We build CNC engraving and light milling machines that are to run unattended through a shift.
For them we need a water-cooled motorized spindle that changes its own tools.

1. Volume: 1,500 a year.
2. Drive: at least 2 kW at 20,000 rpm or more, from our three-phase inverter (220 V, 10 A, up to 1,000 Hz).
3. Mounting: our split clamp has an 80 mm bore and is 70 mm wide. Tightening it must not disturb the bearings.
4. Room: at most 410 mm long with a tool holder in. Behind the clamp the housing must stay within 110 mm diameter. Connections may stand out on one side, to 85 mm from the axis.
5. Mass: at most 8.5 kg, for the sake of the vertical axis.
6. Tools: ISO20 taper (7:24), and ER11 collets for 4 mm shanks. Supply one holder. Runout at the taper at most 0.003 mm.
7. Cutting load: 200 N sideways at the front of the holder. The bearings must need no adjustment between a cold start and a warm shift.
8. Holding: if the air fails, the tool must stay in, pulled home with at least 900 N. Design for one million tool changes.
9. Release: compressed air on a 6 mm tube, 6 bar, sagging at times to 5.5 bar. The holder must come free of the taper without a knock by hand, and chips must not settle in the taper during a change.
10. Signals: the control must know whether a tool is clamped, missing, badly seated or released (24 V), and must be warned before the motor overheats.
11. Cooling water: 3 l/min at up to 0.8 bar, on 8 mm tube.
12. Surroundings: coolant mist and fine chips, IP54. Clean air at 1.5 bar is available on a 4 mm tube, up to 30 l/min.

# The design

**What the numbers ask for**

I size the motor for 2.2 kW at 24,000 rpm, a tenth over the power asked. The torque is 2,200 / (2π × 400) = 0.88 N m. That is small. The hard cases are heat in an 80 mm body, a tool that stays in without air, and the thrust that lets it go.

The side load acts 22 mm ahead of the taper's gauge line. With the bearing groups centred 38 and 196 mm behind that line, the front group carries 200 × 218 / 158 = 276 N.

**Four poles, because the body is 80 mm**

The rotor sits directly on the tool shaft. The inverter allows two poles at 400 Hz or four at 800 Hz. The stator is 58 mm outside, with slots out to 25 mm radius, which leaves 4 mm of iron behind them. Two poles at the same gap flux need twice that iron and a 66 mm stator. Only 7 mm a side would then remain for jacket, water and housing, and the drilled housing wall alone takes 8 mm. Four poles it is.

The core is 70 mm long, with 24 slots and an air gap of 0.2 mm. The rotor has 30 copper bars brazed into copper end rings. Current density is estimated at 11 A/mm², which depends on the water.

**Water round the stator, not through it**

The stator could be shrunk straight into the body, but that would swell the clamp diameter, which would then need grinding with the winding inside. A separate stainless jacket takes the shrink fit and slides into the body on two O-rings.

Its spiral groove is 13 mm wide on a 16 mm lead, so water covers about 80% of the surface over the core. Each 100 W of loss warms 3 l/min by about 0.5 K. Water reaches the jacket through 4 mm drillings in the body wall, with 2 mm of metal on either side, or 1.5 mm where the bore is relieved at the ports.

**Bearings fixed in front, sprung behind**

If the shaft runs 30 K warmer than the housing, it grows 158 × 11.5e-6 × 30 = 0.055 mm between the groups. With bearings fixed at both ends, that would upset their preload. So only the front pair (30 × 47 × 9, back to back) locates the shaft. The rear pair (20 × 37 × 9, in tandem) sits in a hardened sleeve that six springs push rearward. The sleeve can float 0.5 mm either way.

**Holding the tool with springs**

The pull must come from inside the shaft, in a 15.3 mm bore around an 8.1 mm drawbar. The thickest coil spring that fits has 3.4 mm wire. At 1,690 N its shear stress is 8 × 1,690 × 11.6 / (π × 3.4³) = 1,270 MPa before any correction for curvature, too much for a million strokes.

Disc springs fit: 62 nested pairs, 15 × 8.2 × 0.8 mm. They give 1,300 N clamped and 1,690 N after the 4 mm draw. Each pair is then pressed 0.25 mm of its 0.4 mm cone. Half as many pairs at the same clamping force would reach 0.32 mm, close to flat.

A four-finger gripper pulls a stud with an 8.5 mm knob. The fingers carry 1,300 N on 16.2 mm², or 80 MPa in plain tension. At 900 N and a friction of 0.1 the taper passes 900 × 0.1 × 8.7 / 0.243 = 3,200 N mm, over three times the motor torque.

**Letting go within 110 mm**

At full stroke the pistons work against 1,690 N of disc springs and 840 N of return springs. Two 55 mm pistons at 5.5 bar give 2.53 kN, which leaves nothing to free the taper. Three give 3.75 kN there and 4.1 kN at 6 bar. One piston with the same thrust needs a 93 mm bore. With tie screws outside it, the housing reaches about 112 mm. Two of 67 mm would match the thrust, but the spigot that centres their cylinder would then run into the counterbores of the manifold screws, which reach in to 64.5 mm. I accept three stages, at 16 mm of length each.

At rest the push tip stands 2 mm clear of the turning drawbar, or 0.5 mm with no holder in. The stroke is 6 mm: 2 mm of gap and 4 mm of draw, of which the last 0.4 mm pushes the holder off its taper. A shim sets this. Air through a 1 mm jet in the tip and the hollow drawbar blows the taper clean.

If a taper sticks, the shaft is pushed forward with 4.1 − 0.8 = 3.3 kN. The front bearings pass this to the front cap and its six M3 screws: 550 N each on 5.03 mm², or 109 MPa.

**Dirt out, signals back**

Seal air passes a 1.3 mm metering hole, at an estimated 25 l/min, into a chamber round the nose nut. It leaves through a 0.25 mm gap of 33 mm² at up to 13 m/s.

Two inductive sensors each read one edge of a 4 mm collar on the drawbar's abutment. Both on means clamped. Only the first means no holder, only the second a holder more than 0.3 mm off its seat, and neither means released. A 110 °C thermistor sits in the winding.

**Materials and processes**

Nearly every piece is round, so turning from bar or tube suits 1,500 a year.

- Body, jacket and nose nut are stainless 304, against coolant and water. Round the front bearings, where no clamp may sit, the body is milled down to 62 mm over a length of 28 mm, but for a rib that carries the seal air. Without this relief the spindle would weigh 8.8 kg. An aluminium body would be lighter still, but when warm it would open the front bearings' seat about twice as far as this steel does.
- The rear seat is hardened 420, because the sleeve slides in it.
- Manifold, cylinder rings, cover and pistons are aluminium 6061, a third of steel's density where the housing is widest. So is the front cap, anodised against coolant: in steel it would bring the spindle to 8.56 kg.
- The shaft is 20MnCr5, case-hardened, with taper and journals ground in one holding. Its threads have reliefs and must stay soft. Grinding reliefs at the bearing shoulders aren't in the model yet and must be added.
- Core sheets are stamped: 70 / 0.2 = 350 per stator, over half a million a year.

Bearings, disc springs, seals, collets, sensors, fittings, socket and screws are bought.

**Order of assembly**

1. Wind the stator, shrink the jacket on and slide it into the body from the rear.
2. Build the shaft with cage, front bearings, nose nut, drawbar and disc springs. Balance it with a holder clamped.
3. Load the shaft from the front; fit cap and seal cover.
4. From the rear, fit seat, preload springs, sleeve, rear bearings, locknut and sensors.
5. Screw on the manifold and wire the socket.
6. Choose the shim, then stack return springs, pistons, rings and cover.

**Check against the brief**

- 1,500 a year: processes suit it; not costed.
- 2 kW at 20,000 rpm or more: to be tested. Four poles at 800 Hz give 24,000 rpm before slip. The leads are planned for 7.6 A against the inverter's 10 A; the current drawn is to be measured too.
- Clamp: met on size and place. The body is 80 mm, with 117 mm between the front bearings and the rear seat for a 70 mm clamp. That tightening leaves the bearings alone is to be tested.
- Room: met for length (367 mm over test pin and rear fitting), housing (100 mm) and elbows (out to 74 mm). Missed so far for the power cable: the socket ends 65.5 mm from the axis, so a straight plug would probably pass 85 mm. The cable needs an angled plug that rises at most 85 − 65.5 = 19.5 mm beyond the socket; if none is to be had, a lower socket must be found as well. The model below settles no power plug, and it can't be released until that is put right.
- Mass: not yet shown; the calculation gives about 8.4 kg against 8.5. With a plain body and a steel cap it would be 8.98 kg; the body's relief takes off 0.42 and the aluminium cap 0.17, which leaves 8.98 − 0.42 − 0.17 = 8.39 kg. The winding is counted at 5.8 g/cm³, copper and resin together. That density is an estimate and the margin is thin, so the first spindle is to be weighed before release.
- ISO20 and ER11: met, with a 22.225 mm gauge diameter at 7:24, an ER11 seat and a 4 mm collet. The holder's 26 mm flange is slimmer than a common one, so the rack's pots must suit it; the buyer has yet to confirm that.
- Runout: to be tested.
- 200 N side load: 276 N on the front bearings; their life and the stiffness are to be tested.
- Cold to warm: met on travel, 0.055 mm of growth against 0.5 mm of float. That the sleeve still slides freely when warm is to be tested. How far heat changes the front pair's own preload isn't shown and has to be worked out.
- 900 N pull: to be tested. Finger drag is estimated to leave 1,050 N of the 1,300.
- One million changes: to be tested. The discs' outer edge is about 2% over the usual fatigue line, so they are ordered shot-peened. That line holds for short stacks, so their maker must confirm a million strokes for 62 pairs, or the discs must change. The return springs are shot-peened too.
- Release at 5.5 bar: 1.2 kN remains for taper and seal friction; to be tested. Ejection is 0.4 mm.
- Clean taper: to be tested.
- Signals: all four states are read, and the thermistor trips at 110 °C. The sensors' switching points are to be tested, and a holder less than 0.3 mm off its seat still reads as clamped. This stays open: the buyer must say how small a gap counts as badly seated, and a smaller one needs finer sensing.
- Water flow, seal air and IP54: to be tested.

One more weak spot is the long drawbar. Its whirling speed is estimated at 36,000 rpm, so the spindle must not be run much above 24,000. The inverter's top frequency must be set to 800 Hz, since its 1,000 Hz would give 30,000 rpm before slip.

design.py (build123d, millimetres) builds the pieces and their assembly, and ends with product, the parts list, where each made piece names the folder of its shop programs. Its other words: bodies: what moves as one, the first standing still; joins: how the copies of a body hold; joints: a tree, each at 0 in the pose drawn; after: joints that move first; stops: copies that meet at the end of a range; followers: pushed along until they touch; springs: their two ends; order: each copy with the way it comes from, and how far; show: about six seconds of the product at work; stands: false if it is held, hung or bolted down; mounted: what a wall, door or bench holds; pushed: stays until it is moved on; part_of: the larger machine; in_place: wound, tied or threaded where it sits; limbs: a latch, tab or flap that bends as part of its piece; yearly: how many are made in a year; spec: the ratings, loads, sizes and flows of such a product; harnesses: wires and cables with their ends, holds and runs, cut to length. Part 1 of 2:

FILE: design.py
"""Water-cooled motor spindle, 2.2 kW, 24,000 rpm, with pneumatic release of an ISO20 tool holder."""
from collections import namedtuple
from math import cos, radians, sin, tan

from build123d import *


# Each piece lies on its own z axis, most with the front face at z = 0. A size in _Z is a station behind the
# gauge line, one in _AT a place along a piece. Angles round the axis count from the power socket.
ROLL = 25
EDGE, LEAD_IN = 0.3, 1.5  # broken edges; length of lead-in cones
SHRINK, STATOR_FIT, CLOSE, SLIP = 0.03, 0.04, 0.015, 0.05  # interference of small and large shrink fits; play of ground and of slip fits
M3, M4, M5, M8, G18 = (3, 0.5), (4, 0.7), (5, 0.8), (8, 1.25), (9.73, 0.907)  # diameter, pitch
NOSE_THREAD, TAIL_THREAD, BAR_THREAD, ER_THREAD, SOCKET_THREAD = (30, 1), (20, 1), (7, 0.75), (14, 0.75), (20, 1.5)
M3_CLEAR, M4_CLEAR, M3_SINK, M4_SINK = 3.4, 4.5, 6, 7.5
RELIEF, UNDERCUT = 2.5, 0.6  # thread reliefs: width, and oversize in a nut
SEAL_DEPTH, SEAL_W, GROOVE_W = 1.15, 2, 2.8  # grooves for a cord of 1.5; width for a cord of 2
FOUR, SIX = range(0, 360, 90), range(30, 360, 60)

# Housing
BODY_D, REAR_D = 80, 100
COVER_Z, CAP_Z, BODY_Z, FLANGE_Z, MANIFOLD_Z, CYLINDER_Z = 7, 9, 21, 189, 197, 264
CAP_L, BODY_L, MANIFOLD_L = BODY_Z - CAP_Z, FLANGE_Z - BODY_Z, CYLINDER_Z - MANIFOLD_Z
COVER_D, COVER_L, COVER_CIRCLE, COVER_SINK, COVER_TAP = 64, 5, 55, 3.2, 7
WAIST_D, WAIST_AT, WAIST_R, RIB_W = 62, 4, 4, 10  # relief round the front bearings, to save mass; its rib carries the seal air
CAP_CONE, CAP_RECESS, CHAMBER_D, CHAMBER_AT = 4, COVER_Z + COVER_L - CAP_Z, 48, 7
NIP = 0.02  # the cap's spigot is faced to suit after anodising, so that it meets the outer rings this much before the cap seats
AIR_D, AIR_L, AIR_SLANT = 1.3, 12.5, radians(15)  # cross drilling that meters the seal air to about 25 l/min
AIR_DRILLING = Plane((CHAMBER_D / 2 - 1, 0, 5.2), z_dir=(cos(AIR_SLANT), 0, sin(AIR_SLANT)))
CHAMBER_FLOOR_D = CHAMBER_D - 2 * (CHAMBER_AT - CAP_RECESS) * tan(AIR_SLANT)
PLUG_AT, PLUG_L = 3, 3
PLUG_TAP = PLUG_AT + PLUG_L + 1.6 * M4[1]  # the seal air's plug seats in the thread's run-out, ahead of the cross drilling
WALL_CIRCLE, PASSAGE_D, AIR_PASSAGE_D, INLET, OUTLET = 72, 4, 3, 33, -33  # lengthwise drillings
PASSAGES, SEAL_SINK_D, SEAL_SINK = (0, INLET, OUTLET), 6.6, 0.75
DOWEL_D, DOWEL_L, DOWEL_ANGLE, DOWEL_DEPTH = 3, 16, 16, 4.5  # lines up the drillings of body, seat and manifold
DOWEL_HOLE = DOWEL_D + SLIP
PORT_CUTTER, PORT_OFFSET, PORT_W = 32, 21, 6  # slots from the bore into the water drillings
BOLTS, BOLT_AT, BOLT_TAP = (50, 100, 150, -50, -100, -150), 33, 11  # manifold screws
CAVITY_D, CAVITY_L, WELL_D, WELL_AT = 62, 48, 20, 56
# Ports: angle, place, radius of the spot face, its diameter, thread, thread depth, drilled depth
AIR_PORT = (0, 9, 49, 10, M5, 6, 15.5)  # M5 port
WATER_PORTS = [(angle, 21.5, 48.5, 17, G18, 8.5, 13) for angle in (INLET, OUTLET)]  # G1/8 ports, ISO 228
SOCKET_PORT = (0, 42, 47.5, 30, SOCKET_THREAD, 10, 19)  # M20x1.5 entry
SOCKET_SEAL_D = 23.8  # recess for the O-ring under the socket's flange

# Bearings: bore, outside, width, inner ring's shoulder
FRONT = (30, 47, 9, 36)  # 71906, back to back: they take the cutting thrust one way and the release force the other
REAR = (20, 37, 9, 26)  # 71904, in tandem, sprung rearward
FRONT_Z, FRONT_GAP, REAR_Z, REAR_GAP = 23, 12, 184, 6
FRONT_ROWS, REAR_ROWS = (FRONT_Z, FRONT_Z + FRONT[2] + FRONT_GAP), (REAR_Z, REAR_Z + REAR[2] + REAR_GAP)
COLLAR_Z, LOCKNUT_Z = FRONT_ROWS[1] + FRONT[2], REAR_ROWS[1] + REAR[2]
COLLAR_D, SHOULDER_D, REAR_COLLAR_D, REAR_SHOULDER_D, SLEEVE_LIP_D = 35, 42, 25, 32, 28
JOURNAL_FIT = 0.002  # journals are paired with the bore marked on each bearing
SPACER_OFFSET = 0.006  # the front outer spacer is this much shorter, so that the fit adds nothing to the set's 80 N preload
SEAT_Z, SLEEVE_Z, SLEEVE_D, FLOAT = 170, 181.5, 43, 0.5  # the sleeve can float either way as the shaft warms and cools
SEAT_WALL, SEAT_END = SLEEVE_Z - FLOAT - SEAT_Z, LOCKNUT_Z + 0.2
SEAT_L, SLEEVE_L = SEAT_END - SEAT_Z, LOCKNUT_Z - SLEEVE_Z
KEY_D, KEY_L, KEY_SLOT = 2, 12, 2.4  # spring pins in the seat keep jacket and sleeve from turning
JACKET_KEY, SLEEVE_KEY = (60, [0]), (32.5, [0])  # circle, angle
JACKET_KEY_OUT, SLEEVE_KEY_OUT, KEY_NOTCH = 2.5, 2.2, 3
FLANGE_AT = (FLANGE_Z - SEAT_Z, MANIFOLD_Z - SEAT_Z)
PRELOAD_CIRCLE, PRELOAD_D, PRELOAD_WIRE, POCKET_D, POCKET_AT = 37, 5, 0.8, 5.3, 2
PRELOAD_L = SLEEVE_Z - SEAT_Z - POCKET_AT
LEAD_CIRCLE, LEAD_D, LEAD_ANGLE, SENSOR_ANGLE, EARTH_ANGLE, SEAT_TAP = 51, 5.5, 165, -165, 0, 9
LUG_T, WASHER = 0.8, (4.3, 8, 0.5)  # earth lug and the lock washer that lies on it
CARRIER_L, CARRIER_FOOT, CARRIER_D, CARRIER_FLATS, CARRIER_SCREWS = 35, 4, 36, 38, (90, -90)
CARRIER_SHIM = (3.05, 6, 0.5)  # chosen from 0.2 to 1 to set the sensors along the axis, with a holder clamped
CARRIER_Z = SEAT_END + CARRIER_SHIM[2]
SWITCH_THREAD, SWITCH_L, SWITCH_GAP = (4, 0.5), 12, 0.5  # clamp sensors
LOCKNUT_D, LOCKNUT_L, LOCKNUT_FLATS = 30, 9, 27
NOSE_D, NOSE_L, NOSE_THREAD_L, NOSE_TURN, SEAL_GAP = 42, FRONT_Z - 1, 12, 40, 0.25
LABYRINTH_AT, LABYRINTH_D, LABYRINTH_W = (6, 10, 14, 18.5), 40, 1.5
SPANNER_D, SPANNER_AT, SPANNER_DEPTH, SPANNER_HOLES = 3, 2.7, 3, (0, 180)
LOCKS, LOCK_L, LOCK_AT, LOCK_DEPTH = (90, -90), 3, 5, 8  # brass screws that lock both bearing nuts
TRIMS = (45, 135, -135, -45)  # tapped holes in the rear nut for the last trim of the balance

# Motor and cooling jacket
JACKET_Z, JACKET_D, CHANNEL_D, CHANNEL_W, LEAD, GALLERY_W = 62, 64, 60.4, 13, 16, 8
JACKET_L, GALLERY_D, CHANNEL_AT = SEAT_Z - JACKET_Z - 0.2, 60.2, -1
GALLERY_AT, JACKET_SEAL_AT, JACKET_SEAL_D = (14, 92), (5, 100.5), JACKET_D - 2 * SEAL_DEPTH
PULLER_D, PULLER_AT, PULLER_W = 60, 104.2, 2  # inside groove by which the jacket is drawn out
SPIGOT_SEALS = ((JACKET_D, FLANGE_AT[0] - 5), (CAVITY_D, FLANGE_AT[1] + 5))  # bore, place: they turn a weep at the ports outward
BODY_PORTS = [(angle, JACKET_Z + z - BODY_Z) for angle, z in zip((INLET, OUTLET), GALLERY_AT)]
PASS_D, PASS_RAMP = 65, 1.5  # reliefs that let the jacket's O-ring pass the ports uncut
CORE_Z, CORE_L, STATOR_D, STATOR_BORE, ROTOR_D, ROTOR_BORE = 80, 70, 58, 36, 35.6, 23
SLOTS, SLOT_R, SLOT_W, SLOT_MOUTH = 24, (18.6, 25), (2.8, 4.4), 1.4
END_TURNS, END_TURNS_D = 14, (37, 54)  # over their insulating tape
WINDING_END = CORE_Z + CORE_L + END_TURNS
BARS, BAR_D, BAR_HOLE, BAR_CIRCLE, RING_L = range(6, 360, 12), 2.2, 2.25, 32.5, 5
END_RING_BORE = ROTOR_BORE + 0.5  # bored true to the core after brazing
BAR_SLIT = 0.7  # opens each rotor slot, so that no iron bridge shunts the field
THERMISTOR_D, THERMISTOR_L, THERMISTOR_R = 3, 8, 23.5

# Tool holder
GAUGE_D, TAPER, TAPER_L = 22.225, 7 / 24, 33  # ISO20 taper
FLANGE_D, FLANGE_FRONT, FLANGE_BACK = 26, -3.5, -1
FLANGE_FLATS = 23  # take a spanner against the collet nut's torque
NUT_Z, NUT_D, NUT_L, NUT_THREAD_AT = -22, 19, 16, 6.5  # the nut can run on until the collet has closed by 0.5
ER_D, ER_BIG, ER_L, ER_CONE, ER_GROOVE = 11, 11.5, 18, 2.5, 2  # ER11 collet and its seat, ISO 15488
ER_TAPER, ER_BORE, ER_DEPTH = 2 * tan(radians(8)), 7.5, 19
ER_FACE, MOUTH_Z = ER_BIG - 2 * ER_CONE * tan(radians(30)), NUT_Z + ER_CONE + 3.8
LIP_D, LIP_OFFSET, LIP_AT, ER_THREAD_END = 11.6, 0.5, (3.3, 4), FLANGE_FRONT - 2  # off-centre extractor lip
HEAD_ROOM_D = LIP_D + 2 * LIP_OFFSET + 0.2
PIN_Z, PIN_D, PIN_L, STOP_D, STOP_L = -35, 4, 30, 11, 5
STUD_THREAD_L, STUD_L, STUD_GRIP, NECK_D, KNOB_D, STUD_D, STUD_COLLAR, STUD_FLATS = 12, 14, 10, 6, 8.5, 11, 2.5, 9

# Drawbar and release cylinder
DRAW, EJECT, RUNNING_GAP, OVERRUN = 4, 0.4, 2, 1.5
STROKE = DRAW + RUNNING_GAP
SHAFT_L, GRIP_BORE, GUIDE_BORE, STACK_BORE, RECESS_D, RECESS_Z = 229, 13, 8.5, 15.3, 16, (35.5, 39.7)
RAMP = (RECESS_D - GRIP_BORE) / 2  # 45 degree flanks that shut the fingers
GRIPPER_Z, GRIPPER_L, FINGER_L, GRIPPER_D, KNOB_ROOM, SLIT, SLIT_L = 40.2, 56, 45, GRIP_BORE - SLIP, 10.5, 1.5, 44
GRIPPER_THREAD_AT, GRIPPER_BASE, GRIPPER_FLATS, GRIPPER_FLAT_AT = 46.5, 49, 11, 52
SPREAD = 2  # degrees that the fingers are set open in hardening; they are drawn shut, as they sit
CLAW_L, CLAW_D, FINGER_D, ROOM_D = 3, 10.3, 8.2, KNOB_D + 0.2
HOOK_AT = TAPER_L + STUD_GRIP + (ROOM_D - KNOB_D) / 2 - GRIPPER_Z  # top of the 45 degree hooks
STEP_Z = GRIPPER_Z + GRIPPER_L + OVERRUN  # stops the drawbar when no holder is in
STACK_Z, STACK_L, SPRING_SEAT_L = 103.5, 112.4, 3
ABUTMENT_L, ABUTMENT_TAP, ABUTMENT_HEAD, ABUTMENT_FLATS, ANVIL_D, TARGET_D, TARGET_L = 23, 16, 4, 12, 14, 18, 4
SPRING_SEAT_Z, TAIL_Z = STACK_Z - SPRING_SEAT_L, LOCKNUT_Z - 0.5
DISC_D, DISC_BORE, DISC_T, DISC_PAIRS = 15, 8.2, 0.8, 62  # 1300 N clamped, 1690 N released
DRAWBAR_Z, ABUTMENT_Z = TAPER_L + STUD_L + DRAW - EJECT, STACK_Z + STACK_L + SPRING_SEAT_L
TARGET_Z = ABUTMENT_Z + ABUTMENT_L - ABUTMENT_HEAD - TARGET_L
# Each sensor reads one edge of the collar. Both on: clamped; only Home: no holder; only Tool: holder not seated; neither: released
SEATED_WITHIN = 0.3
SWITCHES = ((-125, TARGET_Z + TARGET_L - SEATED_WITHIN), (125, TARGET_Z + OVERRUN / 2))  # Home, Tool
SHANK_AT = (GRIPPER_Z + GRIPPER_L - DRAWBAR_Z, ABUTMENT_Z - DRAWBAR_Z)
DRAWBAR_D, DRAWBAR_L, EJECTOR_L, BAR_RELIEF, BLOW_D = DISC_BORE - 0.1, SHANK_AT[1] + 14, 36.5, 1.5, 2
HEX_KEY, HEX_L, HEX_PILOT, HEX_PILOT_L, KEY_WAY_D = 4.05, 5, 4.1, 7, 5  # a 4 mm key holds the bar's tail through the abutment
BORE_D, STAGE_L, SPIGOT_L, PISTON_L, DISH, STEM_D, PISTON_SEAL_D = 55, 16, 1.5, 6, 1, 14, 51.5
BORE_L, PISTON_Z = SPIGOT_L + STROKE + PISTON_L, CYLINDER_Z + SPIGOT_L + STROKE
CUP_D, CUP_L, PISTON_SEAL_AT = BORE_D + 1, 2.5, 3.5  # the bore's mouth takes the spigot and keeps the vent off the O-ring
STEM_L, STEM_BORE, STEM_SLOT, STEM_SEAL_AT, HUB_L = STAGE_L - PISTON_L + DISH, 4, 3, (BORE_L + STAGE_L + SPIGOT_L) / 2, 11
SHIM_D, SHIM_T = 14, 0.5  # chosen from 0.1 to 1 to set the ejection
TIP_Z, TIP_D, TIP_THREAD_L, TIP_FLATS, TIP_FLAT_AT, JET_D, JET_L = ABUTMENT_Z + ABUTMENT_L + RUNNING_GAP, 12, 15, 10, 10, 1, 3
TIP_L = PISTON_Z - HUB_L - SHIM_T - TIP_Z
STEM_SEAL_D, DISH_D = 16.5, 46
RETURN_D, RETURN_WIRE, RETURN_CIRCLE, RETURN_POCKET, RETURN_AT = 14, 1.8, 38, 14.5, 50  # 520 to 840 N in all, enough for dry seals; shot-peened
RETURN_Z = MANIFOLD_Z + RETURN_AT
RETURN_L = PISTON_Z - RETURN_Z
VENT_W, VENT_CIRCLE, VENT_ANGLE, VENT_TAP, BOSS_D, BOSS_L = 7, 82, 180, 8, 68, 7
END_Z, END_L, NOTCH_W, NOTCH_AT = CYLINDER_Z + 2 * STAGE_L, 15, 8.5, 9
TIES, TIE_CIRCLE, TIE_TAP = range(45, 360, 90), 90, 16  # the screws take their threads before the return springs bear

# Bought: diameter and length of screws, bore and cord of O-rings
SCREWS = {"Cap": (3, 16), "Earth": (4, 8), "Carrier": (3, 10), "Manifold": (4, 50), "Tie": (4, 55)}
SEALS = {"Port": (4.5, 1), "Jacket": (61, 1.5), "Manifold": (59, 1.5), "Socket": (20, 1.5), "Piston": (PISTON_SEAL_D, 2), "Stem": (13.5, 1.5)}


def section(*points):
    """Half section through the axis, from (diameter, z) corners."""
    with BuildSketch(Plane.XZ) as sketch:
        Polygon(*[(d / 2, z) for d, z in points], align=None)
    return sketch.sketch


def turned(*rows, mode=Mode.ADD):
    """Revolves rows of (diameter, z) or (diameter, from, to)."""
    points = [(d, z) for d, *places in rows for z in places]
    revolve(section((0, points[0][1]), *points, (0, points[-1][1])), Axis.Z, mode=mode)


def bored(*rows):
    turned(*rows, mode=Mode.SUBTRACT)


def groove(root, mouth, middle, width):
    a, b = middle - width / 2, middle + width / 2
    revolve(section((root, a), (mouth, a), (mouth, b), (root, b)), Axis.Z, mode=Mode.SUBTRACT)


def rims(builder, *corners):
    """The circular edges at these (diameter, z) corners."""
    circles = builder.edges().filter_by(GeomType.CIRCLE)
    return [e for e in circles for d, z in corners if abs(2 * e.radius - d) + (e.arc_center - (0, 0, z)).length < 1e-3]


def polar(circle, angles):
    return [(circle / 2 * cos(radians(a)), circle / 2 * sin(radians(a))) for a in angles]


def axial(circle, angles, z, way):
    """Mouths of holes on a circle; each plane's z points into the metal."""
    return [Plane((x, y, z), z_dir=(0, 0, way)) for x, y in polar(circle, angles)]


def radial(radius, angles, z):
    return [Plane((x, y, z), x_dir=(0, 0, 1), z_dir=(-x, -y, 0)) for x, y in polar(2 * radius, angles)]


def drilled(mouths, d, depth):
    with Locations(*mouths):
        Cylinder(d / 2, depth, align=(Align.CENTER, Align.CENTER, Align.MIN), mode=Mode.SUBTRACT)


def core(thread):
    """Tap drill."""
    return round((thread[0] - thread[1]) * 20) / 20


def root(thread):
    """Diameter of the relief behind an outside thread."""
    return thread[0] - 1.4 * thread[1]


def tapped(mouths, thread, depth, drilled_depth=None):
    drilled(mouths, thread[0], depth)
    drilled(mouths, core(thread), drilled_depth or depth + 3 * thread[1])


def flats(across, start, end):
    with Locations(*[(side * across, 0, (start + end) / 2) for side in (1, -1)]):
        Box(across, 2 * across, end - start, mode=Mode.SUBTRACT)


def hexagon(across, start, end, mode=Mode.ADD):
    with BuildSketch(Plane.XY.offset(start)) as sketch:
        RegularPolygon(across / 2, 6, major_radius=False)
    extrude(sketch.sketch, end - start, mode=mode)


def ring(bore, d, length, edge=0):
    with BuildPart() as p:
        turned((d, 0, length))
        bored((bore, 0, length))
        if edge:
            chamfer(p.edges().filter_by(GeomType.CIRCLE), edge)
    return p.part


# Housing
def make_body():
    shoulder, floor, mouth = COLLAR_Z - BODY_Z, JACKET_Z - BODY_Z, BODY_L - LEAD_IN
    with BuildPart() as waist:
        with BuildSketch():
            Circle(BODY_D / 2 + 1)
            Circle(WAIST_D / 2, mode=Mode.SUBTRACT)
            with Locations((BODY_D / 2, 0)):
                Rectangle(BODY_D, RIB_W, mode=Mode.SUBTRACT)
        extrude(amount=shoulder - WAIST_AT)
        fillet(waist.edges().filter_by(Axis.X), WAIST_R)  # left by the cutter
    with BuildPart() as p:
        turned((BODY_D, 0, BODY_L))
        bored((FRONT[1], 0, shoulder), (SHOULDER_D, shoulder, floor), (JACKET_D, floor, mouth), (JACKET_D + 0.8, BODY_L))
        chamfer(rims(p, (BODY_D, 0), (BODY_D, BODY_L), (FRONT[1], 0)), EDGE)
        add(Pos(Z=WAIST_AT) * waist.part, mode=Mode.SUBTRACT)
        tapped(axial(COVER_CIRCLE, SIX, 0, 1), M3, COVER_TAP)
        tapped(axial(WALL_CIRCLE, BOLTS, BODY_L, -1), M4, BOLT_TAP)
        drilled(axial(WALL_CIRCLE, [0], BODY_L, -1), AIR_PASSAGE_D, BODY_L)  # seal air
        drilled(axial(WALL_CIRCLE, [DOWEL_ANGLE], BODY_L, -1), DOWEL_HOLE, DOWEL_DEPTH)
        for angle, z in BODY_PORTS:
            start, end = z - GALLERY_W / 2, z + GALLERY_W / 2
            bored((JACKET_D, start - PASS_RAMP), (PASS_D, start, end), (JACKET_D, end + PASS_RAMP))
            drilled(axial(WALL_CIRCLE, [angle], BODY_L, -1), PASSAGE_D, BODY_L - z + PORT_W)
            drilled(axial(2 * PORT_OFFSET, [angle], z - PORT_W / 2, 1), PORT_CUTTER, PORT_W)
    return p.part


def make_front_cap():
    end = FRONT_Z - CAP_Z + NIP
    with BuildPart() as p:
        turned((COVER_D + 2, 0), (BODY_D, CAP_CONE, CAP_L), (FRONT[1] - SLIP, CAP_L, end))
        bored((COVER_D, 0, CAP_RECESS), (CHAMBER_D, CAP_RECESS), (CHAMBER_FLOOR_D, CHAMBER_AT),
              (NOSE_D + 2 * SEAL_GAP, CHAMBER_AT, end))
        chamfer(rims(p, (BODY_D, CAP_L), (FRONT[1] - SLIP, end)), EDGE)
        drilled(axial(COVER_CIRCLE, SIX, 0, 1), M3_CLEAR, CAP_L)
        drilled(axial(WALL_CIRCLE, FOUR[1:], 0, 1), M4[0], CAP_L)  # plugged jacking threads
        tapped(axial(WALL_CIRCLE, [0], 0, 1), M4, PLUG_TAP, CAP_L)  # seal air
        drilled(axial(WALL_CIRCLE, [0], CAP_L, -1), SEAL_SINK_D, SEAL_SINK)
        drilled([AIR_DRILLING], AIR_D, AIR_L)
    return p.part


def make_seal_cover():
    with BuildPart() as p:
        add(ring(NOSE_D + 2 * SEAL_GAP, COVER_D - 2 * SLIP, COVER_L, EDGE))
        with Locations(*axial(COVER_CIRCLE, SIX, 0, -1)):
            CounterBoreHole(M3_CLEAR / 2, M3_SINK / 2, COVER_SINK)
    return p.part


def make_cooling_jacket():
    """Slides into the body on its O-rings; the stator swells it by about 0.03."""
    d, start, end = JACKET_D - SLIP, GALLERY_AT[0] + GALLERY_W / 2, GALLERY_AT[1] - GALLERY_W / 2
    with BuildPart() as one_turn:
        with BuildLine():
            Helix(LEAD, LEAD, JACKET_D / 2)
        sweep(section((CHANNEL_D, 0), (d + 2, 0), (d + 2, CHANNEL_W), (CHANNEL_D, CHANNEL_W)), is_frenet=True)
    with BuildPart() as p:
        turned((d, start, end))
        for z in range(CHANNEL_AT, int(end), LEAD):
            add(Pos(Z=z) * one_turn.part, mode=Mode.SUBTRACT)
        turned((d - 1, 0), (d, LEAD_IN, start - GALLERY_W), (GALLERY_D, start - GALLERY_W, start))
        turned((GALLERY_D, end, end + GALLERY_W), (d, end + GALLERY_W, JACKET_L))
        bored((STATOR_D - 1.5, 0, CORE_Z - JACKET_Z), (STATOR_D, CORE_Z - JACKET_Z, JACKET_L - LEAD_IN), (STATOR_D + 1, JACKET_L))
        for z in JACKET_SEAL_AT:
            groove(JACKET_SEAL_D, d, z, SEAL_W)
        groove(PULLER_D, STATOR_D, PULLER_AT, PULLER_W)
        with Locations(*axial(*JACKET_KEY, JACKET_L, 1)):
            Box(3 * KEY_D, KEY_SLOT, 2 * KEY_NOTCH, mode=Mode.SUBTRACT)
    return p.part


def make_rear_seat():
    front, back = FLANGE_AT
    with BuildPart() as p:
        turned((JACKET_D - CLOSE, 0, front), (BODY_D, front, back), (CAVITY_D - 2 * SLIP, back, SEAT_L))
        bored((REAR_COLLAR_D, 0, SEAT_WALL), (SLEEVE_D, SEAT_WALL, SEAT_L))
        chamfer(rims(p, (JACKET_D - CLOSE, 0), (BODY_D, front), (CAVITY_D - 2 * SLIP, SEAT_L), (SLEEVE_D, SEAT_L)), EDGE)
        for d, z in SPIGOT_SEALS:
            groove(d - 2 * SEAL_DEPTH, d, z, SEAL_W)
        drilled(axial(WALL_CIRCLE, BOLTS, front, 1), M4_CLEAR, back - front)
        drilled(axial(WALL_CIRCLE, [DOWEL_ANGLE], front, 1), DOWEL_HOLE, back - front)
        drilled(axial(*JACKET_KEY, 0, 1), KEY_D, KEY_L - JACKET_KEY_OUT)
        drilled(axial(*SLEEVE_KEY, 0, 1), KEY_D, SEAT_WALL)
        drilled(axial(WALL_CIRCLE, PASSAGES, front, 1), PASSAGE_D, back - front)
        drilled(axial(WALL_CIRCLE, PASSAGES, front, 1) + axial(WALL_CIRCLE, PASSAGES, back, -1), SEAL_SINK_D, SEAL_SINK)
        drilled(axial(PRELOAD_CIRCLE, SIX, SEAT_WALL, -1), POCKET_D, SEAT_WALL - POCKET_AT)
        drilled(axial(LEAD_CIRCLE, [LEAD_ANGLE, SENSOR_ANGLE], 0, 1), LEAD_D, SEAT_L)
        tapped(axial(LEAD_CIRCLE, CARRIER_SCREWS, SEAT_L, -1), M3, SEAT_TAP)
        tapped(axial(LEAD_CIRCLE, [EARTH_ANGLE], SEAT_L, -1), M4, SEAT_TAP)
    return p.part


def make_switch_carrier():
    """Carries the clamp sensors and keeps the leads off the shaft."""
    with BuildPart() as p:
        turned((CAVITY_D - 2, 0, CARRIER_FOOT), (CARRIER_D, CARRIER_FOOT, CARRIER_L))
        bored((LOCKNUT_D + 2, 0, SHAFT_L - CARRIER_Z), (TAIL_THREAD[0] + 2, SHAFT_L - CARRIER_Z, CARRIER_L))
        chamfer(rims(p, (CARRIER_D, CARRIER_L)), 1)
        flats(CARRIER_FLATS, 0, CARRIER_FOOT)
        drilled(axial(LEAD_CIRCLE, CARRIER_SCREWS, 0, 1), M3_CLEAR, CARRIER_FOOT)
        for angle, z in SWITCHES:
            drilled(radial(CARRIER_D / 2, [angle], z - CARRIER_Z), SWITCH_THREAD[0], CARRIER_D / 2)
    return p.part


def make_sliding_sleeve():
    d, lip = SLEEVE_D - CLOSE, REAR_Z - SLEEVE_Z
    with BuildPart() as p:
        turned((d, 0, SLEEVE_L))
        bored((SLEEVE_LIP_D, 0, lip), (REAR[1], lip, SLEEVE_L))
        chamfer(rims(p, (d, 0), (d, SLEEVE_L), (REAR[1], SLEEVE_L)), EDGE)
        drilled(axial(*SLEEVE_KEY, 0, 1), KEY_SLOT, lip)
    return p.part


def make_preload_spring():
    return ring(PRELOAD_D - 2 * PRELOAD_WIRE, PRELOAD_D, PRELOAD_L)


def make_manifold():
    end = MANIFOLD_L + SPIGOT_L
    with BuildPart() as p:
        turned((REAR_D, 0, MANIFOLD_L), (CUP_D - 0.1, MANIFOLD_L, end))
        bored((CAVITY_D + 1, 0), (CAVITY_D, LEAD_IN, CAVITY_L), (TIP_D + 1, CAVITY_L, WELL_AT), (WELL_D, WELL_AT, end))
        chamfer(rims(p, (REAR_D, 0)), 1)
        chamfer(rims(p, (REAR_D, MANIFOLD_L), (CUP_D - 0.1, end)), EDGE)
        drilled(axial(WALL_CIRCLE, [DOWEL_ANGLE], 0, 1), DOWEL_HOLE, DOWEL_DEPTH)
        drilled(axial(WALL_CIRCLE, BOLTS, 0, 1), M4_CLEAR, BOLT_AT)
        drilled(axial(WALL_CIRCLE, BOLTS, MANIFOLD_L, -1), M4_SINK, MANIFOLD_L - BOLT_AT)
        drilled(axial(RETURN_CIRCLE, SIX, end, -1), RETURN_POCKET, end - RETURN_AT)
        tapped(axial(TIE_CIRCLE, TIES, MANIFOLD_L, -1), M4, TIE_TAP)
        for angle, z, seat, spot, thread, depth, hole in [AIR_PORT, SOCKET_PORT, *WATER_PORTS]:
            drilled(radial(REAR_D, [angle], z), spot, REAR_D - seat)
            tapped(radial(seat, [angle], z), thread, depth, hole)
        for angle, z, *_ in [AIR_PORT, *WATER_PORTS]:
            drilled(axial(WALL_CIRCLE, [angle], 0, 1), PASSAGE_D, z)
        angle, z, seat, *_ = SOCKET_PORT
        drilled(radial(seat, [angle], z), SOCKET_SEAL_D, SEAL_DEPTH)
    return p.part


# Release cylinder
def cylinder_cup():
    """Bore, vent and screw holes of one stage."""
    bored((CUP_D, 0, CUP_L), (BORE_D, CUP_L + 1, BORE_L))
    with BuildSketch() as vent:
        with PolarLocations(VENT_CIRCLE / 4, 1, VENT_ANGLE):
            SlotCenterToCenter(VENT_CIRCLE / 2, VENT_W)
    extrude(vent.sketch, CUP_L, mode=Mode.SUBTRACT)
    drilled(axial(TIE_CIRCLE, TIES, 0, 1), M4_CLEAR, STAGE_L)


def make_cylinder_ring():
    end = STAGE_L + SPIGOT_L
    with BuildPart() as p:
        turned((REAR_D, 0, STAGE_L), (CUP_D - 0.1, STAGE_L, end))
        chamfer(rims(p, (REAR_D, 0), (REAR_D, STAGE_L), (CUP_D - 0.1, end)), EDGE)
        cylinder_cup()
        drilled(axial(VENT_CIRCLE, [VENT_ANGLE], 0, 1), PASSAGE_D, STAGE_L)
        bored((STEM_D, BORE_L, end))
        groove(STEM_SEAL_D, STEM_D, STEM_SEAL_AT, SEAL_W)
    return p.part


def make_rear_cover():
    end = END_L + BOSS_L
    with BuildPart() as p:
        turned((REAR_D, 0, END_L), (BOSS_D, END_L, end))
        chamfer(rims(p, (REAR_D, 0)), EDGE)
        chamfer(rims(p, (REAR_D, END_L), (BOSS_D, end)), 1)
        cylinder_cup()
        bored((G18[0], BORE_L, end))  # G1/8 release air port
        tapped(axial(VENT_CIRCLE, [VENT_ANGLE], END_L, -1), M5, VENT_TAP, END_L)  # one breather vents all stages and the motor
        with BuildSketch(Plane.XY.offset(NOTCH_AT)):
            with PolarLocations(REAR_D / 2, len(TIES), TIES[0]):
                SlotCenterToCenter(REAR_D - TIE_CIRCLE, NOTCH_W)
        extrude(amount=END_L, mode=Mode.SUBTRACT)
    return p.part


def piston_blank(stem_d, stem_l, bore):
    d = BORE_D - 0.2
    with BuildPart() as p:
        turned((stem_d - 0.8, -stem_l), (stem_d, LEAD_IN - stem_l, 0), (d, 0, PISTON_L))
        bored((bore, -stem_l, PISTON_L - DISH), (DISH_D, PISTON_L - DISH, PISTON_L))  # the dish lets air behind the piston at rest
        chamfer(rims(p, (d, 0), (d, PISTON_L)), EDGE)
        groove(PISTON_SEAL_D, d, PISTON_SEAL_AT, GROOVE_W)
    return p.part


def make_piston():
    with BuildPart() as p:
        add(piston_blank(STEM_D - 0.15, STEM_L, STEM_BORE))
        with Locations((0, 0, -STEM_L)):
            Box(2 * STEM_D, STEM_SLOT, 2 * DISH, mode=Mode.SUBTRACT)  # feeds the stage ahead
    return p.part


def make_front_piston():
    return piston_blank(WELL_D - 2, HUB_L, M8[0])


def make_push_tip():
    end = TIP_L + TIP_THREAD_L
    with BuildPart() as p:
        turned((TIP_D, 0, TIP_L), (root(M8), TIP_L, TIP_L + RELIEF), (M8[0], TIP_L + RELIEF, end))
        chamfer(rims(p, (TIP_D, 0), (M8[0], end)), 0.8)
        bored((JET_D, 0, JET_L), (STEM_BORE, JET_L, end))  # the jet meters the taper's cleaning air
        flats(TIP_FLATS, TIP_FLAT_AT, TIP_L)
    return p.part


def make_return_spring():
    return ring(RETURN_D - 2 * RETURN_WIRE, RETURN_D, RETURN_L)


# Shaft and bearing stack
def make_shaft():
    front, rear, seat = FRONT[0] + JOURNAL_FIT, REAR[0] + JOURNAL_FIT, ROTOR_BORE + SHRINK
    journal, step, tail, floor = NOSE_THREAD_L + RELIEF, CORE_Z - 2 * RING_L, TAIL_Z, SPRING_SEAT_Z
    with BuildPart() as p:
        turned((NOSE_THREAD[0], 0, NOSE_THREAD_L), (root(NOSE_THREAD), NOSE_THREAD_L, journal), (front, journal, COLLAR_Z),
               (COLLAR_D, COLLAR_Z, JACKET_Z), (FRONT[0], JACKET_Z + 2.5, step), (seat, step, REAR_Z), (rear, REAR_Z, tail),
               (root(TAIL_THREAD), tail, tail + RELIEF), (TAIL_THREAD[0], tail + RELIEF, SHAFT_L))
        bored((GAUGE_D, 0), (GRIP_BORE, (GAUGE_D - GRIP_BORE) / TAPER, RECESS_Z[0] - RAMP), (RECESS_D, *RECESS_Z),  # ISO20 socket
              (GRIP_BORE, RECESS_Z[1] + RAMP, STEP_Z), (GUIDE_BORE, STEP_Z, floor), (STACK_BORE, floor, SHAFT_L))
        chamfer(rims(p, (NOSE_THREAD[0], 0), (TAIL_THREAD[0], SHAFT_L)), 0.7)
        chamfer(rims(p, (seat, REAR_Z)), EDGE)
    return p.part


def make_nose_nut():
    pilot = NOSE_THREAD_L + RELIEF
    with BuildPart() as p:
        turned((NOSE_D, 0, NOSE_L), (COLLAR_D, NOSE_L, FRONT_Z))
        bored((NOSE_THREAD[0], 0, NOSE_THREAD_L), (FRONT[0] + UNDERCUT, NOSE_THREAD_L, pilot), (FRONT[0] + SLIP, pilot, FRONT_Z))
        chamfer(rims(p, (NOSE_D, 0)), EDGE)
        for z in LABYRINTH_AT:  # a drip groove, then the labyrinth grooves
            groove(LABYRINTH_D, NOSE_D, z, LABYRINTH_W)
        drilled(radial(NOSE_D / 2, SPANNER_HOLES, SPANNER_AT), SPANNER_D, SPANNER_DEPTH)
        drilled(radial(NOSE_D / 2, LOCKS, SPANNER_AT), M3[0], LOCK_DEPTH)
    return p.part


def make_rear_locknut():
    with BuildPart() as p:
        turned((REAR_COLLAR_D, 0, 1), (LOCKNUT_D, 1, LOCKNUT_L))
        bored((TAIL_THREAD[0], 0, LOCKNUT_L))
        chamfer(rims(p, (LOCKNUT_D, 1), (LOCKNUT_D, LOCKNUT_L)), EDGE)
        flats(LOCKNUT_FLATS, LOCKNUT_L / 2, LOCKNUT_L)
        drilled(radial(LOCKNUT_D / 2, LOCKS + TRIMS, LOCK_AT), M3[0], LOCK_DEPTH)
    return p.part


def make_front_inner_spacer():
    return ring(FRONT[0] + SLIP, COLLAR_D, FRONT_GAP, EDGE)


def make_front_outer_spacer():
    return ring(SHOULDER_D, FRONT[1] - SLIP, FRONT_GAP - SPACER_OFFSET, EDGE)


def make_rear_inner_spacer():
    return ring(REAR[0] + SLIP, REAR_COLLAR_D, REAR_GAP, EDGE)


def make_rear_outer_spacer():
    return ring(REAR_SHOULDER_D, REAR[1] - SLIP, REAR_GAP, EDGE)


# Motor: four poles, 24 stator slots, 30 cage bars
def stator_slots():
    (inner, outer), (narrow, wide) = SLOT_R, SLOT_W
    with BuildSketch() as slot:
        Polygon((inner, -narrow / 2), (outer, -wide / 2), (outer, wide / 2), (inner, narrow / 2), align=None)
        fillet(slot.vertices().group_by(Axis.X)[-1], 1)
    with BuildSketch() as slots:
        with PolarLocations(0, SLOTS):
            add(slot.sketch)
    return slots.sketch


def make_stator_core():
    with BuildPart() as p:
        with BuildSketch():
            Circle((STATOR_D + STATOR_FIT) / 2)
            Circle(STATOR_BORE / 2, mode=Mode.SUBTRACT)
            add(stator_slots(), mode=Mode.SUBTRACT)
            with PolarLocations(STATOR_BORE / 2, SLOTS):
                Rectangle(4, SLOT_MOUTH, mode=Mode.SUBTRACT)
        extrude(amount=CORE_L)
    return p.part


def make_winding():
    with BuildPart() as end_turns:
        add(ring(*END_TURNS_D, END_TURNS - 2))
        fillet(end_turns.edges().filter_by(GeomType.CIRCLE), 1.5)
    with BuildPart() as p:
        extrude(Pos(Z=-END_TURNS / 2) * stator_slots(), CORE_L + END_TURNS)
        with Locations((0, 0, -END_TURNS), (0, 0, CORE_L + 2)):
            add(end_turns.part)
        drilled(axial(2 * THERMISTOR_R, [SENSOR_ANGLE], CORE_L + END_TURNS, -1), THERMISTOR_D + 0.1, THERMISTOR_L)
    return p.part


def make_rotor_core(stock=0):
    with BuildPart() as p:
        add(ring(ROTOR_BORE - stock, ROTOR_D + stock, CORE_L))
        drilled(axial(BAR_CIRCLE, BARS, 0, 1), BAR_HOLE, CORE_L)
        with BuildSketch():
            with PolarLocations(ROTOR_D / 2, len(BARS), BARS[0]):
                Rectangle(ROTOR_D - BAR_CIRCLE, BAR_SLIT)
        extrude(amount=CORE_L, mode=Mode.SUBTRACT)
    return p.part


def make_end_ring():
    with BuildPart() as p:
        add(ring(END_RING_BORE, ROTOR_D, RING_L))
        drilled(axial(BAR_CIRCLE, BARS, 0, 1), BAR_HOLE, RING_L)
    return p.part


def make_cage_bar():
    with BuildPart() as p:
        turned((BAR_D, 0, CORE_L + 2 * RING_L))
    return p.part


def make_balance_ring():
    """Its rim is drilled as each built rotor's balance asks; those holes are left out"""
    return ring(ROTOR_BORE, ROTOR_D - 1.4, RING_L, EDGE)


# Tool clamp
def make_drawbar():
    (front, back), d = SHANK_AT, BAR_THREAD[0]
    with BuildPart() as p:
        turned((NECK_D, 0, EJECTOR_L), (d, EJECTOR_L + 0.5, front - BAR_RELIEF), (root(BAR_THREAD), front - BAR_RELIEF, front),
               (DRAWBAR_D, front, back), (root(BAR_THREAD), back, back + RELIEF), (d, back + RELIEF, DRAWBAR_L))
        chamfer(rims(p, (NECK_D, 0), (d, DRAWBAR_L)), 0.5)
        bored((BLOW_D, 0, DRAWBAR_L))  # cleaning air
        bored((HEX_PILOT, DRAWBAR_L - HEX_PILOT_L, DRAWBAR_L))
        hexagon(HEX_KEY, DRAWBAR_L - HEX_L, DRAWBAR_L, Mode.SUBTRACT)
    return p.part


def make_gripper():
    bore = core(BAR_THREAD)
    with BuildPart() as p:
        turned((GRIPPER_D - 1, 0), (GRIPPER_D, 0.5, CLAW_L), (CLAW_D, CLAW_L + 1.3, KNOB_ROOM + 1),
               (FINGER_D, KNOB_ROOM + 4, FINGER_L), (GRIPPER_D, GRIPPER_BASE, GRIPPER_L))
        bored((ROOM_D, 0), (bore, 1.2, HOOK_AT - (ROOM_D - bore) / 2), (ROOM_D, HOOK_AT, KNOB_ROOM),
              (bore, KNOB_ROOM, GRIPPER_THREAD_AT), (BAR_THREAD[0], GRIPPER_THREAD_AT, GRIPPER_L))
        flats(GRIPPER_FLATS, GRIPPER_FLAT_AT, GRIPPER_L)
        for plane in (Plane.XZ, Plane.YZ):
            with BuildSketch(plane):
                SlotOverall(2 * SLIT_L, SLIT, rotation=90)
            extrude(amount=GRIPPER_D, both=True, mode=Mode.SUBTRACT)
    return p.part


def make_spring_seat():
    """A hard face under the whole rim of each end disc."""
    return ring(DISC_BORE, STACK_BORE - SLIP, SPRING_SEAT_L)


def make_abutment():
    d, head = STACK_BORE - SLIP, ABUTMENT_L - ABUTMENT_HEAD
    with BuildPart() as p:
        turned((d, 0, head - TARGET_L), (TARGET_D, head - TARGET_L, head), (ANVIL_D, head, ABUTMENT_L))
        chamfer(rims(p, (d, 0), (ANVIL_D, ABUTMENT_L)), EDGE)
        tapped([Plane.XY], BAR_THREAD, ABUTMENT_TAP)
        bored((KEY_WAY_D, 0, ABUTMENT_L))
        flats(ABUTMENT_FLATS, head, ABUTMENT_L)
    return p.part


def make_tool_holder():
    """Its origin is the gauge line."""
    small, relief = GAUGE_D - TAPER * TAPER_L, ER_THREAD_END
    with BuildPart() as p:
        turned((ER_THREAD[0], MOUTH_Z, relief), (root(ER_THREAD), relief, FLANGE_FRONT), (FLANGE_D, FLANGE_FRONT, FLANGE_BACK),
               (GAUGE_D, FLANGE_BACK, 0), (small, TAPER_L))
        bored((ER_D, MOUTH_Z), (ER_BORE, MOUTH_Z + (ER_D - ER_BORE) / ER_TAPER, MOUTH_Z + ER_DEPTH))
        tapped(axial(0, [0], TAPER_L, -1), M8, STUD_THREAD_L + 2, TAPER_L)
        chamfer(rims(p, (ER_THREAD[0], MOUTH_Z), (FLANGE_D, FLANGE_FRONT), (FLANGE_D, FLANGE_BACK)), 0.5)
        flats(FLANGE_FLATS, FLANGE_FRONT, FLANGE_BACK)
    return p.part


def make_pull_stud():
    """Its origin is the face that seats on the holder."""
    with BuildPart() as p:
        turned((M8[0], -STUD_THREAD_L, -RELIEF), (root(M8), -RELIEF, 0), (STUD_D, 0, STUD_COLLAR), (NECK_D + LEAD_IN, STUD_COLLAR),
               (NECK_D, STUD_COLLAR + LEAD_IN, STUD_GRIP - (KNOB_D - NECK_D) / 2), (KNOB_D, STUD_GRIP, STUD_L - 2), (NECK_D, STUD_L))
        chamfer(rims(p, (M8[0], -STUD_THREAD_L)), 0.8)
        flats(STUD_FLATS, 0, STUD_COLLAR)
    return p.part


def make_collet_nut():
    with BuildPart() as p:
        turned((NUT_D, 0, NUT_L))  # plain, for a roller spanner
        bored((ER_FACE, 0), (ER_BIG, ER_CONE), (HEAD_ROOM_D, ER_CONE, LIP_AT[0]))  # ER11 seat
        bored((ER_THREAD[0] + UNDERCUT, LIP_AT[1], NUT_THREAD_AT), (ER_THREAD[0], NUT_THREAD_AT, NUT_L))
        drilled(axial(2 * LIP_OFFSET, [0], LIP_AT[0], 1), LIP_D, LIP_AT[1] - LIP_AT[0])  # the collet's head hooks in sideways
        chamfer(rims(p, (NUT_D, 0), (NUT_D, NUT_L)), 0.5)
    return p.part


def make_stop_ring():
    with BuildPart() as p:
        add(ring(PIN_D - SHRINK, STOP_D, STOP_L))
        chamfer(rims(p, (STOP_D, 0), (STOP_D, STOP_L)), 0.5)
    return p.part


# Bought parts
def make_bearing(size, inner):
    bore, outside, width, shoulder = size
    return ring(bore, shoulder, width, EDGE) if inner else ring(shoulder + 0.6, outside, width, EDGE)


def make_disc_springs():
    """Nested pairs that face each other in turn, so that they gape outward and inward."""
    pitch = STACK_L / DISC_PAIRS
    cone = pitch - 2 * DISC_T
    with BuildPart() as p:
        add(ring(DISC_BORE, DISC_D, STACK_L))
        for k in range(1, DISC_PAIRS):
            gaping, touching = (DISC_D, DISC_BORE + 1) if k % 2 else (DISC_BORE, DISC_D - 1)
            revolve(section((gaping, k * pitch - cone), (touching, k * pitch), (gaping, k * pitch + cone)), Axis.Z, mode=Mode.SUBTRACT)
    return p.part


def make_collet():
    cone, mouth = ER_CONE + ER_GROOVE, MOUTH_Z - NUT_Z
    with BuildPart() as p:
        turned((ER_FACE, 0), (ER_BIG, ER_CONE), (9.5, ER_CONE, cone), *[(ER_D - (z - mouth) * ER_TAPER, z) for z in (cone, ER_L)])
        bored((PIN_D - 0.02, 0, ER_L))
        for z, start in ((ER_L / 2 - 3, 0), (ER_L / 2 + 3, 60)):
            with Locations((0, 0, z)), PolarLocations(ER_D / 2, 3, start):
                Box(ER_D, 0.4, ER_L, mode=Mode.SUBTRACT)
    return p.part


def make_pin(d, length):
    with BuildPart() as p:
        turned((d, 0, length))
        chamfer(p.edges().filter_by(GeomType.CIRCLE), 0.4)
    return p.part


def make_screw(d, length):
    head, key = {3: (5.5, 2.5), 4: (7, 3)}[d]
    with BuildPart() as p:
        turned((d, -length, 0), (head, 0, d))
        chamfer(rims(p, (d, -length), (head, d)), d / 10)
        with BuildSketch(Plane.XY.offset(d)):
            RegularPolygon(key / 2, 6, major_radius=False)
        extrude(amount=-0.55 * d, mode=Mode.SUBTRACT)
    return p.part


def make_grub_screw(d, length):
    with BuildPart() as p:
        turned((d, -length, 0))
        chamfer(rims(p, (d, -length)), 0.12 * d)
        with BuildSketch():
            RegularPolygon(d / 4, 6, major_radius=False)
        extrude(amount=-0.4 * length, mode=Mode.SUBTRACT)
    return p.part


def make_switch():
    with BuildPart() as p:
        turned((SWITCH_THREAD[0], 0, SWITCH_L))
        flats(3.5, SWITCH_L - 1.2, SWITCH_L)
    return p.part


def make_jam_nut():
    with BuildPart() as p:
        hexagon(7, 0, 2.2)
        Hole(SWITCH_THREAD[0] / 2)
    return p.part


def make_o_ring(bore, cord):
    with BuildPart() as p:
        Torus((bore + cord) / 2, cord / 2)
    return p.part


# Push-in elbows, each a stud, a body that swivels on it and a release collar
Elbow = namedtuple("Elbow", "thread thread_l across stud height knee barrel collar reach tube bore")
WATER_ELBOW, AIR_ELBOW = Elbow(G18, 6.5, 12, 10, 17, 13, 16.5, 15, 32, 8, 5), Elbow(M5, 4, 8, 5, 13, 8, 10, 11, 21, 4, 2.5)
TUBE_DEPTH, COLLAR_L, WATER_SWIVEL, AIR_SWIVEL = 17, 3, -11, -31


def barb(e):
    """Keeps the body on the stud."""
    return (e.bore + 2, e.stud + 1.5), (e.bore + 3.5, e.stud + 1.5), (e.bore + 2, e.stud + 3)


def make_elbow_stud(e):
    with BuildPart() as p:
        turned((e.thread[0], -e.thread_l, 0), (e.across * 1.2, 0, 1.5), (e.bore + 2, 1.5), *barb(e))
        hexagon(e.across, 1.5, e.stud)
        Hole(e.bore / 2)
    return p.part


def make_elbow_body(e):
    top, end = e.height + e.knee / 2, Plane((e.reach, 0, e.height), z_dir=(-1, 0, 0))
    with BuildPart() as arm:
        turned((e.knee - 1, 0, 0.28 * e.reach), (e.barrel, 0.38 * e.reach, e.reach - COLLAR_L))
        fillet(rims(arm, (e.barrel, 0.38 * e.reach)), 2)
    with BuildPart() as p:
        turned((e.knee, e.stud, top))
        fillet(rims(p, (e.knee, top)), 1.5)
        add(Pos(Z=e.height) * Rot(Y=90) * arm.part)
        bored((e.bore + 2, e.stud), *barb(e), (e.bore, e.stud + 3, e.height + e.bore / 2))
        drilled([end], e.tube, TUBE_DEPTH)
        drilled([end], e.bore - 0.2, e.reach)
    return p.part


def make_elbow_collar(e):
    with BuildPart() as p:
        turned((e.tube + 3, -COLLAR_L, -2), (e.collar, -2, 0))
        chamfer(rims(p, (e.collar, 0)), 0.5)
        Hole(e.tube / 2 + 0.1)
    return p.part


def make_water_plug():
    with BuildPart() as p:
        with BuildSketch(Plane.YZ):
            with Locations((0, 13.5)):
                RectangleRounded(14, 17, 1.5)
        extrude(amount=1.5, both=True)
        with Locations((0, 0, 20.5)):
            Box(5, 14, 3)  # finger rib
        turned((8.05, -TUBE_DEPTH, 0), (12, 0, 4), (3, 8))
    return p.part


def make_air_plug():
    with BuildPart() as p:
        turned((4.05, -TUBE_DEPTH, 0), (6.5, 0, 9), (4, 12, 19), (5.5, 20, 23), (4, 24))
    return p.part


def make_release_fitting():
    with BuildPart() as p:
        turned((G18[0], -6, 0), (12, 0, 11), (9, 11, 12.5), (11, 12.5, 14))
        hexagon(13, 0, 6)
        bored((4, -6, 0), (6, 0, TUBE_DEPTH))
    return p.part


BREATHER_THREAD_L, SOCKET_TAIL, SOCKET_NECK, SOCKET_TOP = 5, 8, 11, 20
SOCKET_BORE, SOCKET_THROAT, CUPS_AT, CATCH_D, CATCH_AT = 18, 16, 5, 18.7, 1.2  # the insert and its catch


def make_breather():
    with BuildPart() as p:
        turned((M5[0], -BREATHER_THREAD_L, 0))
        hexagon(8, 0, 4)
        bored((2.5, -BREATHER_THREAD_L, 2), (6, 2, 4))
    return p.part


def make_socket():
    with BuildPart() as p:
        turned((SOCKET_THREAD[0], -SOCKET_TAIL, 0), (29, 0, 1), (22, 1, SOCKET_TOP - 2))
        hexagon(25, 1, 5)
        hexagon(23, 7, SOCKET_NECK - 1)
        bored((SOCKET_THROAT, -SOCKET_TAIL, 0), (CATCH_D + 0.1, 0, CATCH_AT + 0.1), (SOCKET_BORE, CATCH_AT + 0.1, SOCKET_TOP))
    return p.part


def make_socket_insert():
    """Clips into the shell from outside by its slit skirt; without its contacts"""
    with BuildPart() as p:
        turned((SOCKET_BORE - 0.4, 0), (CATCH_D, CATCH_AT), (SOCKET_BORE - 0.1, CATCH_AT, CUPS_AT + 4))
        bored((SOCKET_THROAT, 0, CUPS_AT))
        with PolarLocations(SOCKET_BORE / 2, 6):
            Box(4, 1.5, 2 * CUPS_AT, mode=Mode.SUBTRACT)
    return p.part


def make_socket_cap():
    with BuildPart() as p:
        turned((25, SOCKET_NECK, SOCKET_TOP))
        fillet(rims(p, (25, SOCKET_TOP)), 2.5)
        bored((22, SOCKET_NECK, SOCKET_TOP - 2), (4, SOCKET_TOP - 2, SOCKET_TOP - 0.8), (17, SOCKET_TOP - 0.8, SOCKET_TOP))
    return p.part


def make_cap_tab():
    with BuildPart() as p:
        turned((7, -3, -1.2), (4, -1.2, 0), (7, 0, 4))  # buttoned through the cap
        fillet(rims(p, (7, 4)), 1.5)
        with BuildSketch():
            Circle(6)
        extrude(amount=2)
        with BuildSketch(Plane.XY.offset(0.8)):
            with Locations((7, 0)):
                RectangleRounded(12, 9, 2)
        extrude(amount=1.2)
    return p.part


SPINDLE = Pos(Z=REAR_D / 2) * Rot(X=ROLL) * Plane((0, 0, 0), x_dir=(0, 0, 1), z_dir=(1, 0, 0)).location
FLIP = Rot(X=180)


def at(z, circle=0, angle=0):
    return SPINDLE * Rot(Z=angle) * Pos(circle / 2, 0, z)


def on_port(port, swivel=0):
    angle, z, seat, *_ = port
    return at(MANIFOLD_Z + z, 2 * seat, angle) * Rot(Y=90) * Rot(Z=180 + swivel)


def on_switch(angle, z):
    return at(z, TARGET_D + 2 * SWITCH_GAP, angle) * Rot(Y=90)


def mouth(port, swivel, size):
    return on_port(port, swivel) * Pos(size.reach, 0, size.height) * Rot(Y=90)

WATER_MOUTHS, AIR_MOUTH = [mouth(port, WATER_SWIVEL, WATER_ELBOW) for port in WATER_PORTS], mouth(AIR_PORT, AIR_SWIVEL, AIR_ELBOW)
LOCK_PLACES = [at(z, d + 2 * LOCK_L, turn + a) * Rot(Y=90)
               for z, d, turn in ((SPANNER_AT, NOSE_THREAD[0], NOSE_TURN), (LOCKNUT_Z + LOCK_AT, TAIL_THREAD[0], 0)) for a in LOCKS]

if __name__ == "__main__":
    front_in, front_out, rear_in, rear_out = [make_bearing(size, inner) for size in (FRONT, REAR) for inner in (True, False)]
    cage_bar, end_ring, balance_ring, preload_spring = make_cage_bar(), make_end_ring(), make_balance_ring(), make_preload_spring()
    cylinder_ring, piston, grub_screw, switch = make_cylinder_ring(), make_piston(), make_grub_screw(4, PLUG_L), make_switch()
    return_spring, jam_nut, lock_screw = make_return_spring(), make_jam_nut(), make_grub_screw(3, LOCK_L)
    spring_seat, key_pin, carrier_shim = make_spring_seat(), ring(0.6 * KEY_D, KEY_D, KEY_L), ring(*CARRIER_SHIM)
    screw = {name: make_screw(*size) for name, size in SCREWS.items()}
    seal = {name: make_o_ring(*size) for name, size in SEALS.items()}
    water_stud, water_elbow = make_elbow_stud(WATER_ELBOW), make_elbow_body(WATER_ELBOW)
    water_collar, water_plug = make_elbow_collar(WATER_ELBOW), make_water_plug()
    port_seals = [(z, a) for z in (FLANGE_Z + SEAL_SINK / 2, MANIFOLD_Z - SEAL_SINK / 2) for a in PASSAGES] + [(BODY_Z - SEAL_SINK / 2, 0)]
    keys = ((SEAT_Z - JACKET_KEY_OUT, JACKET_KEY), (SEAT_Z + SEAT_WALL + SLEEVE_KEY_OUT - KEY_L, SLEEVE_KEY))
    assembly = Compound(children=[
        at(BODY_Z) * make_body(),  # Body-1
        at(CAP_Z) * make_front_cap(),  # Front cap-1
        at(COVER_Z) * make_seal_cover(),  # Seal cover-1
        *[at(COVER_Z + COVER_SINK, COVER_CIRCLE, a) * FLIP * screw["Cap"] for a in SIX],  # Cap screw
        *[at(CAP_Z + PLUG_AT, WALL_CIRCLE, a) * FLIP * grub_screw for a in FOUR],  # Grub screw
        at(JACKET_Z) * make_cooling_jacket(),  # Cooling jacket-1
        *[at(z) * seal["Jacket"] for z in (*[JACKET_Z + z for z in JACKET_SEAL_AT], SEAT_Z + SPIGOT_SEALS[0][1])],  # Jacket seal
        at(CORE_Z) * make_stator_core(),  # Stator core-1
        at(CORE_Z) * make_winding(),  # Winding-1
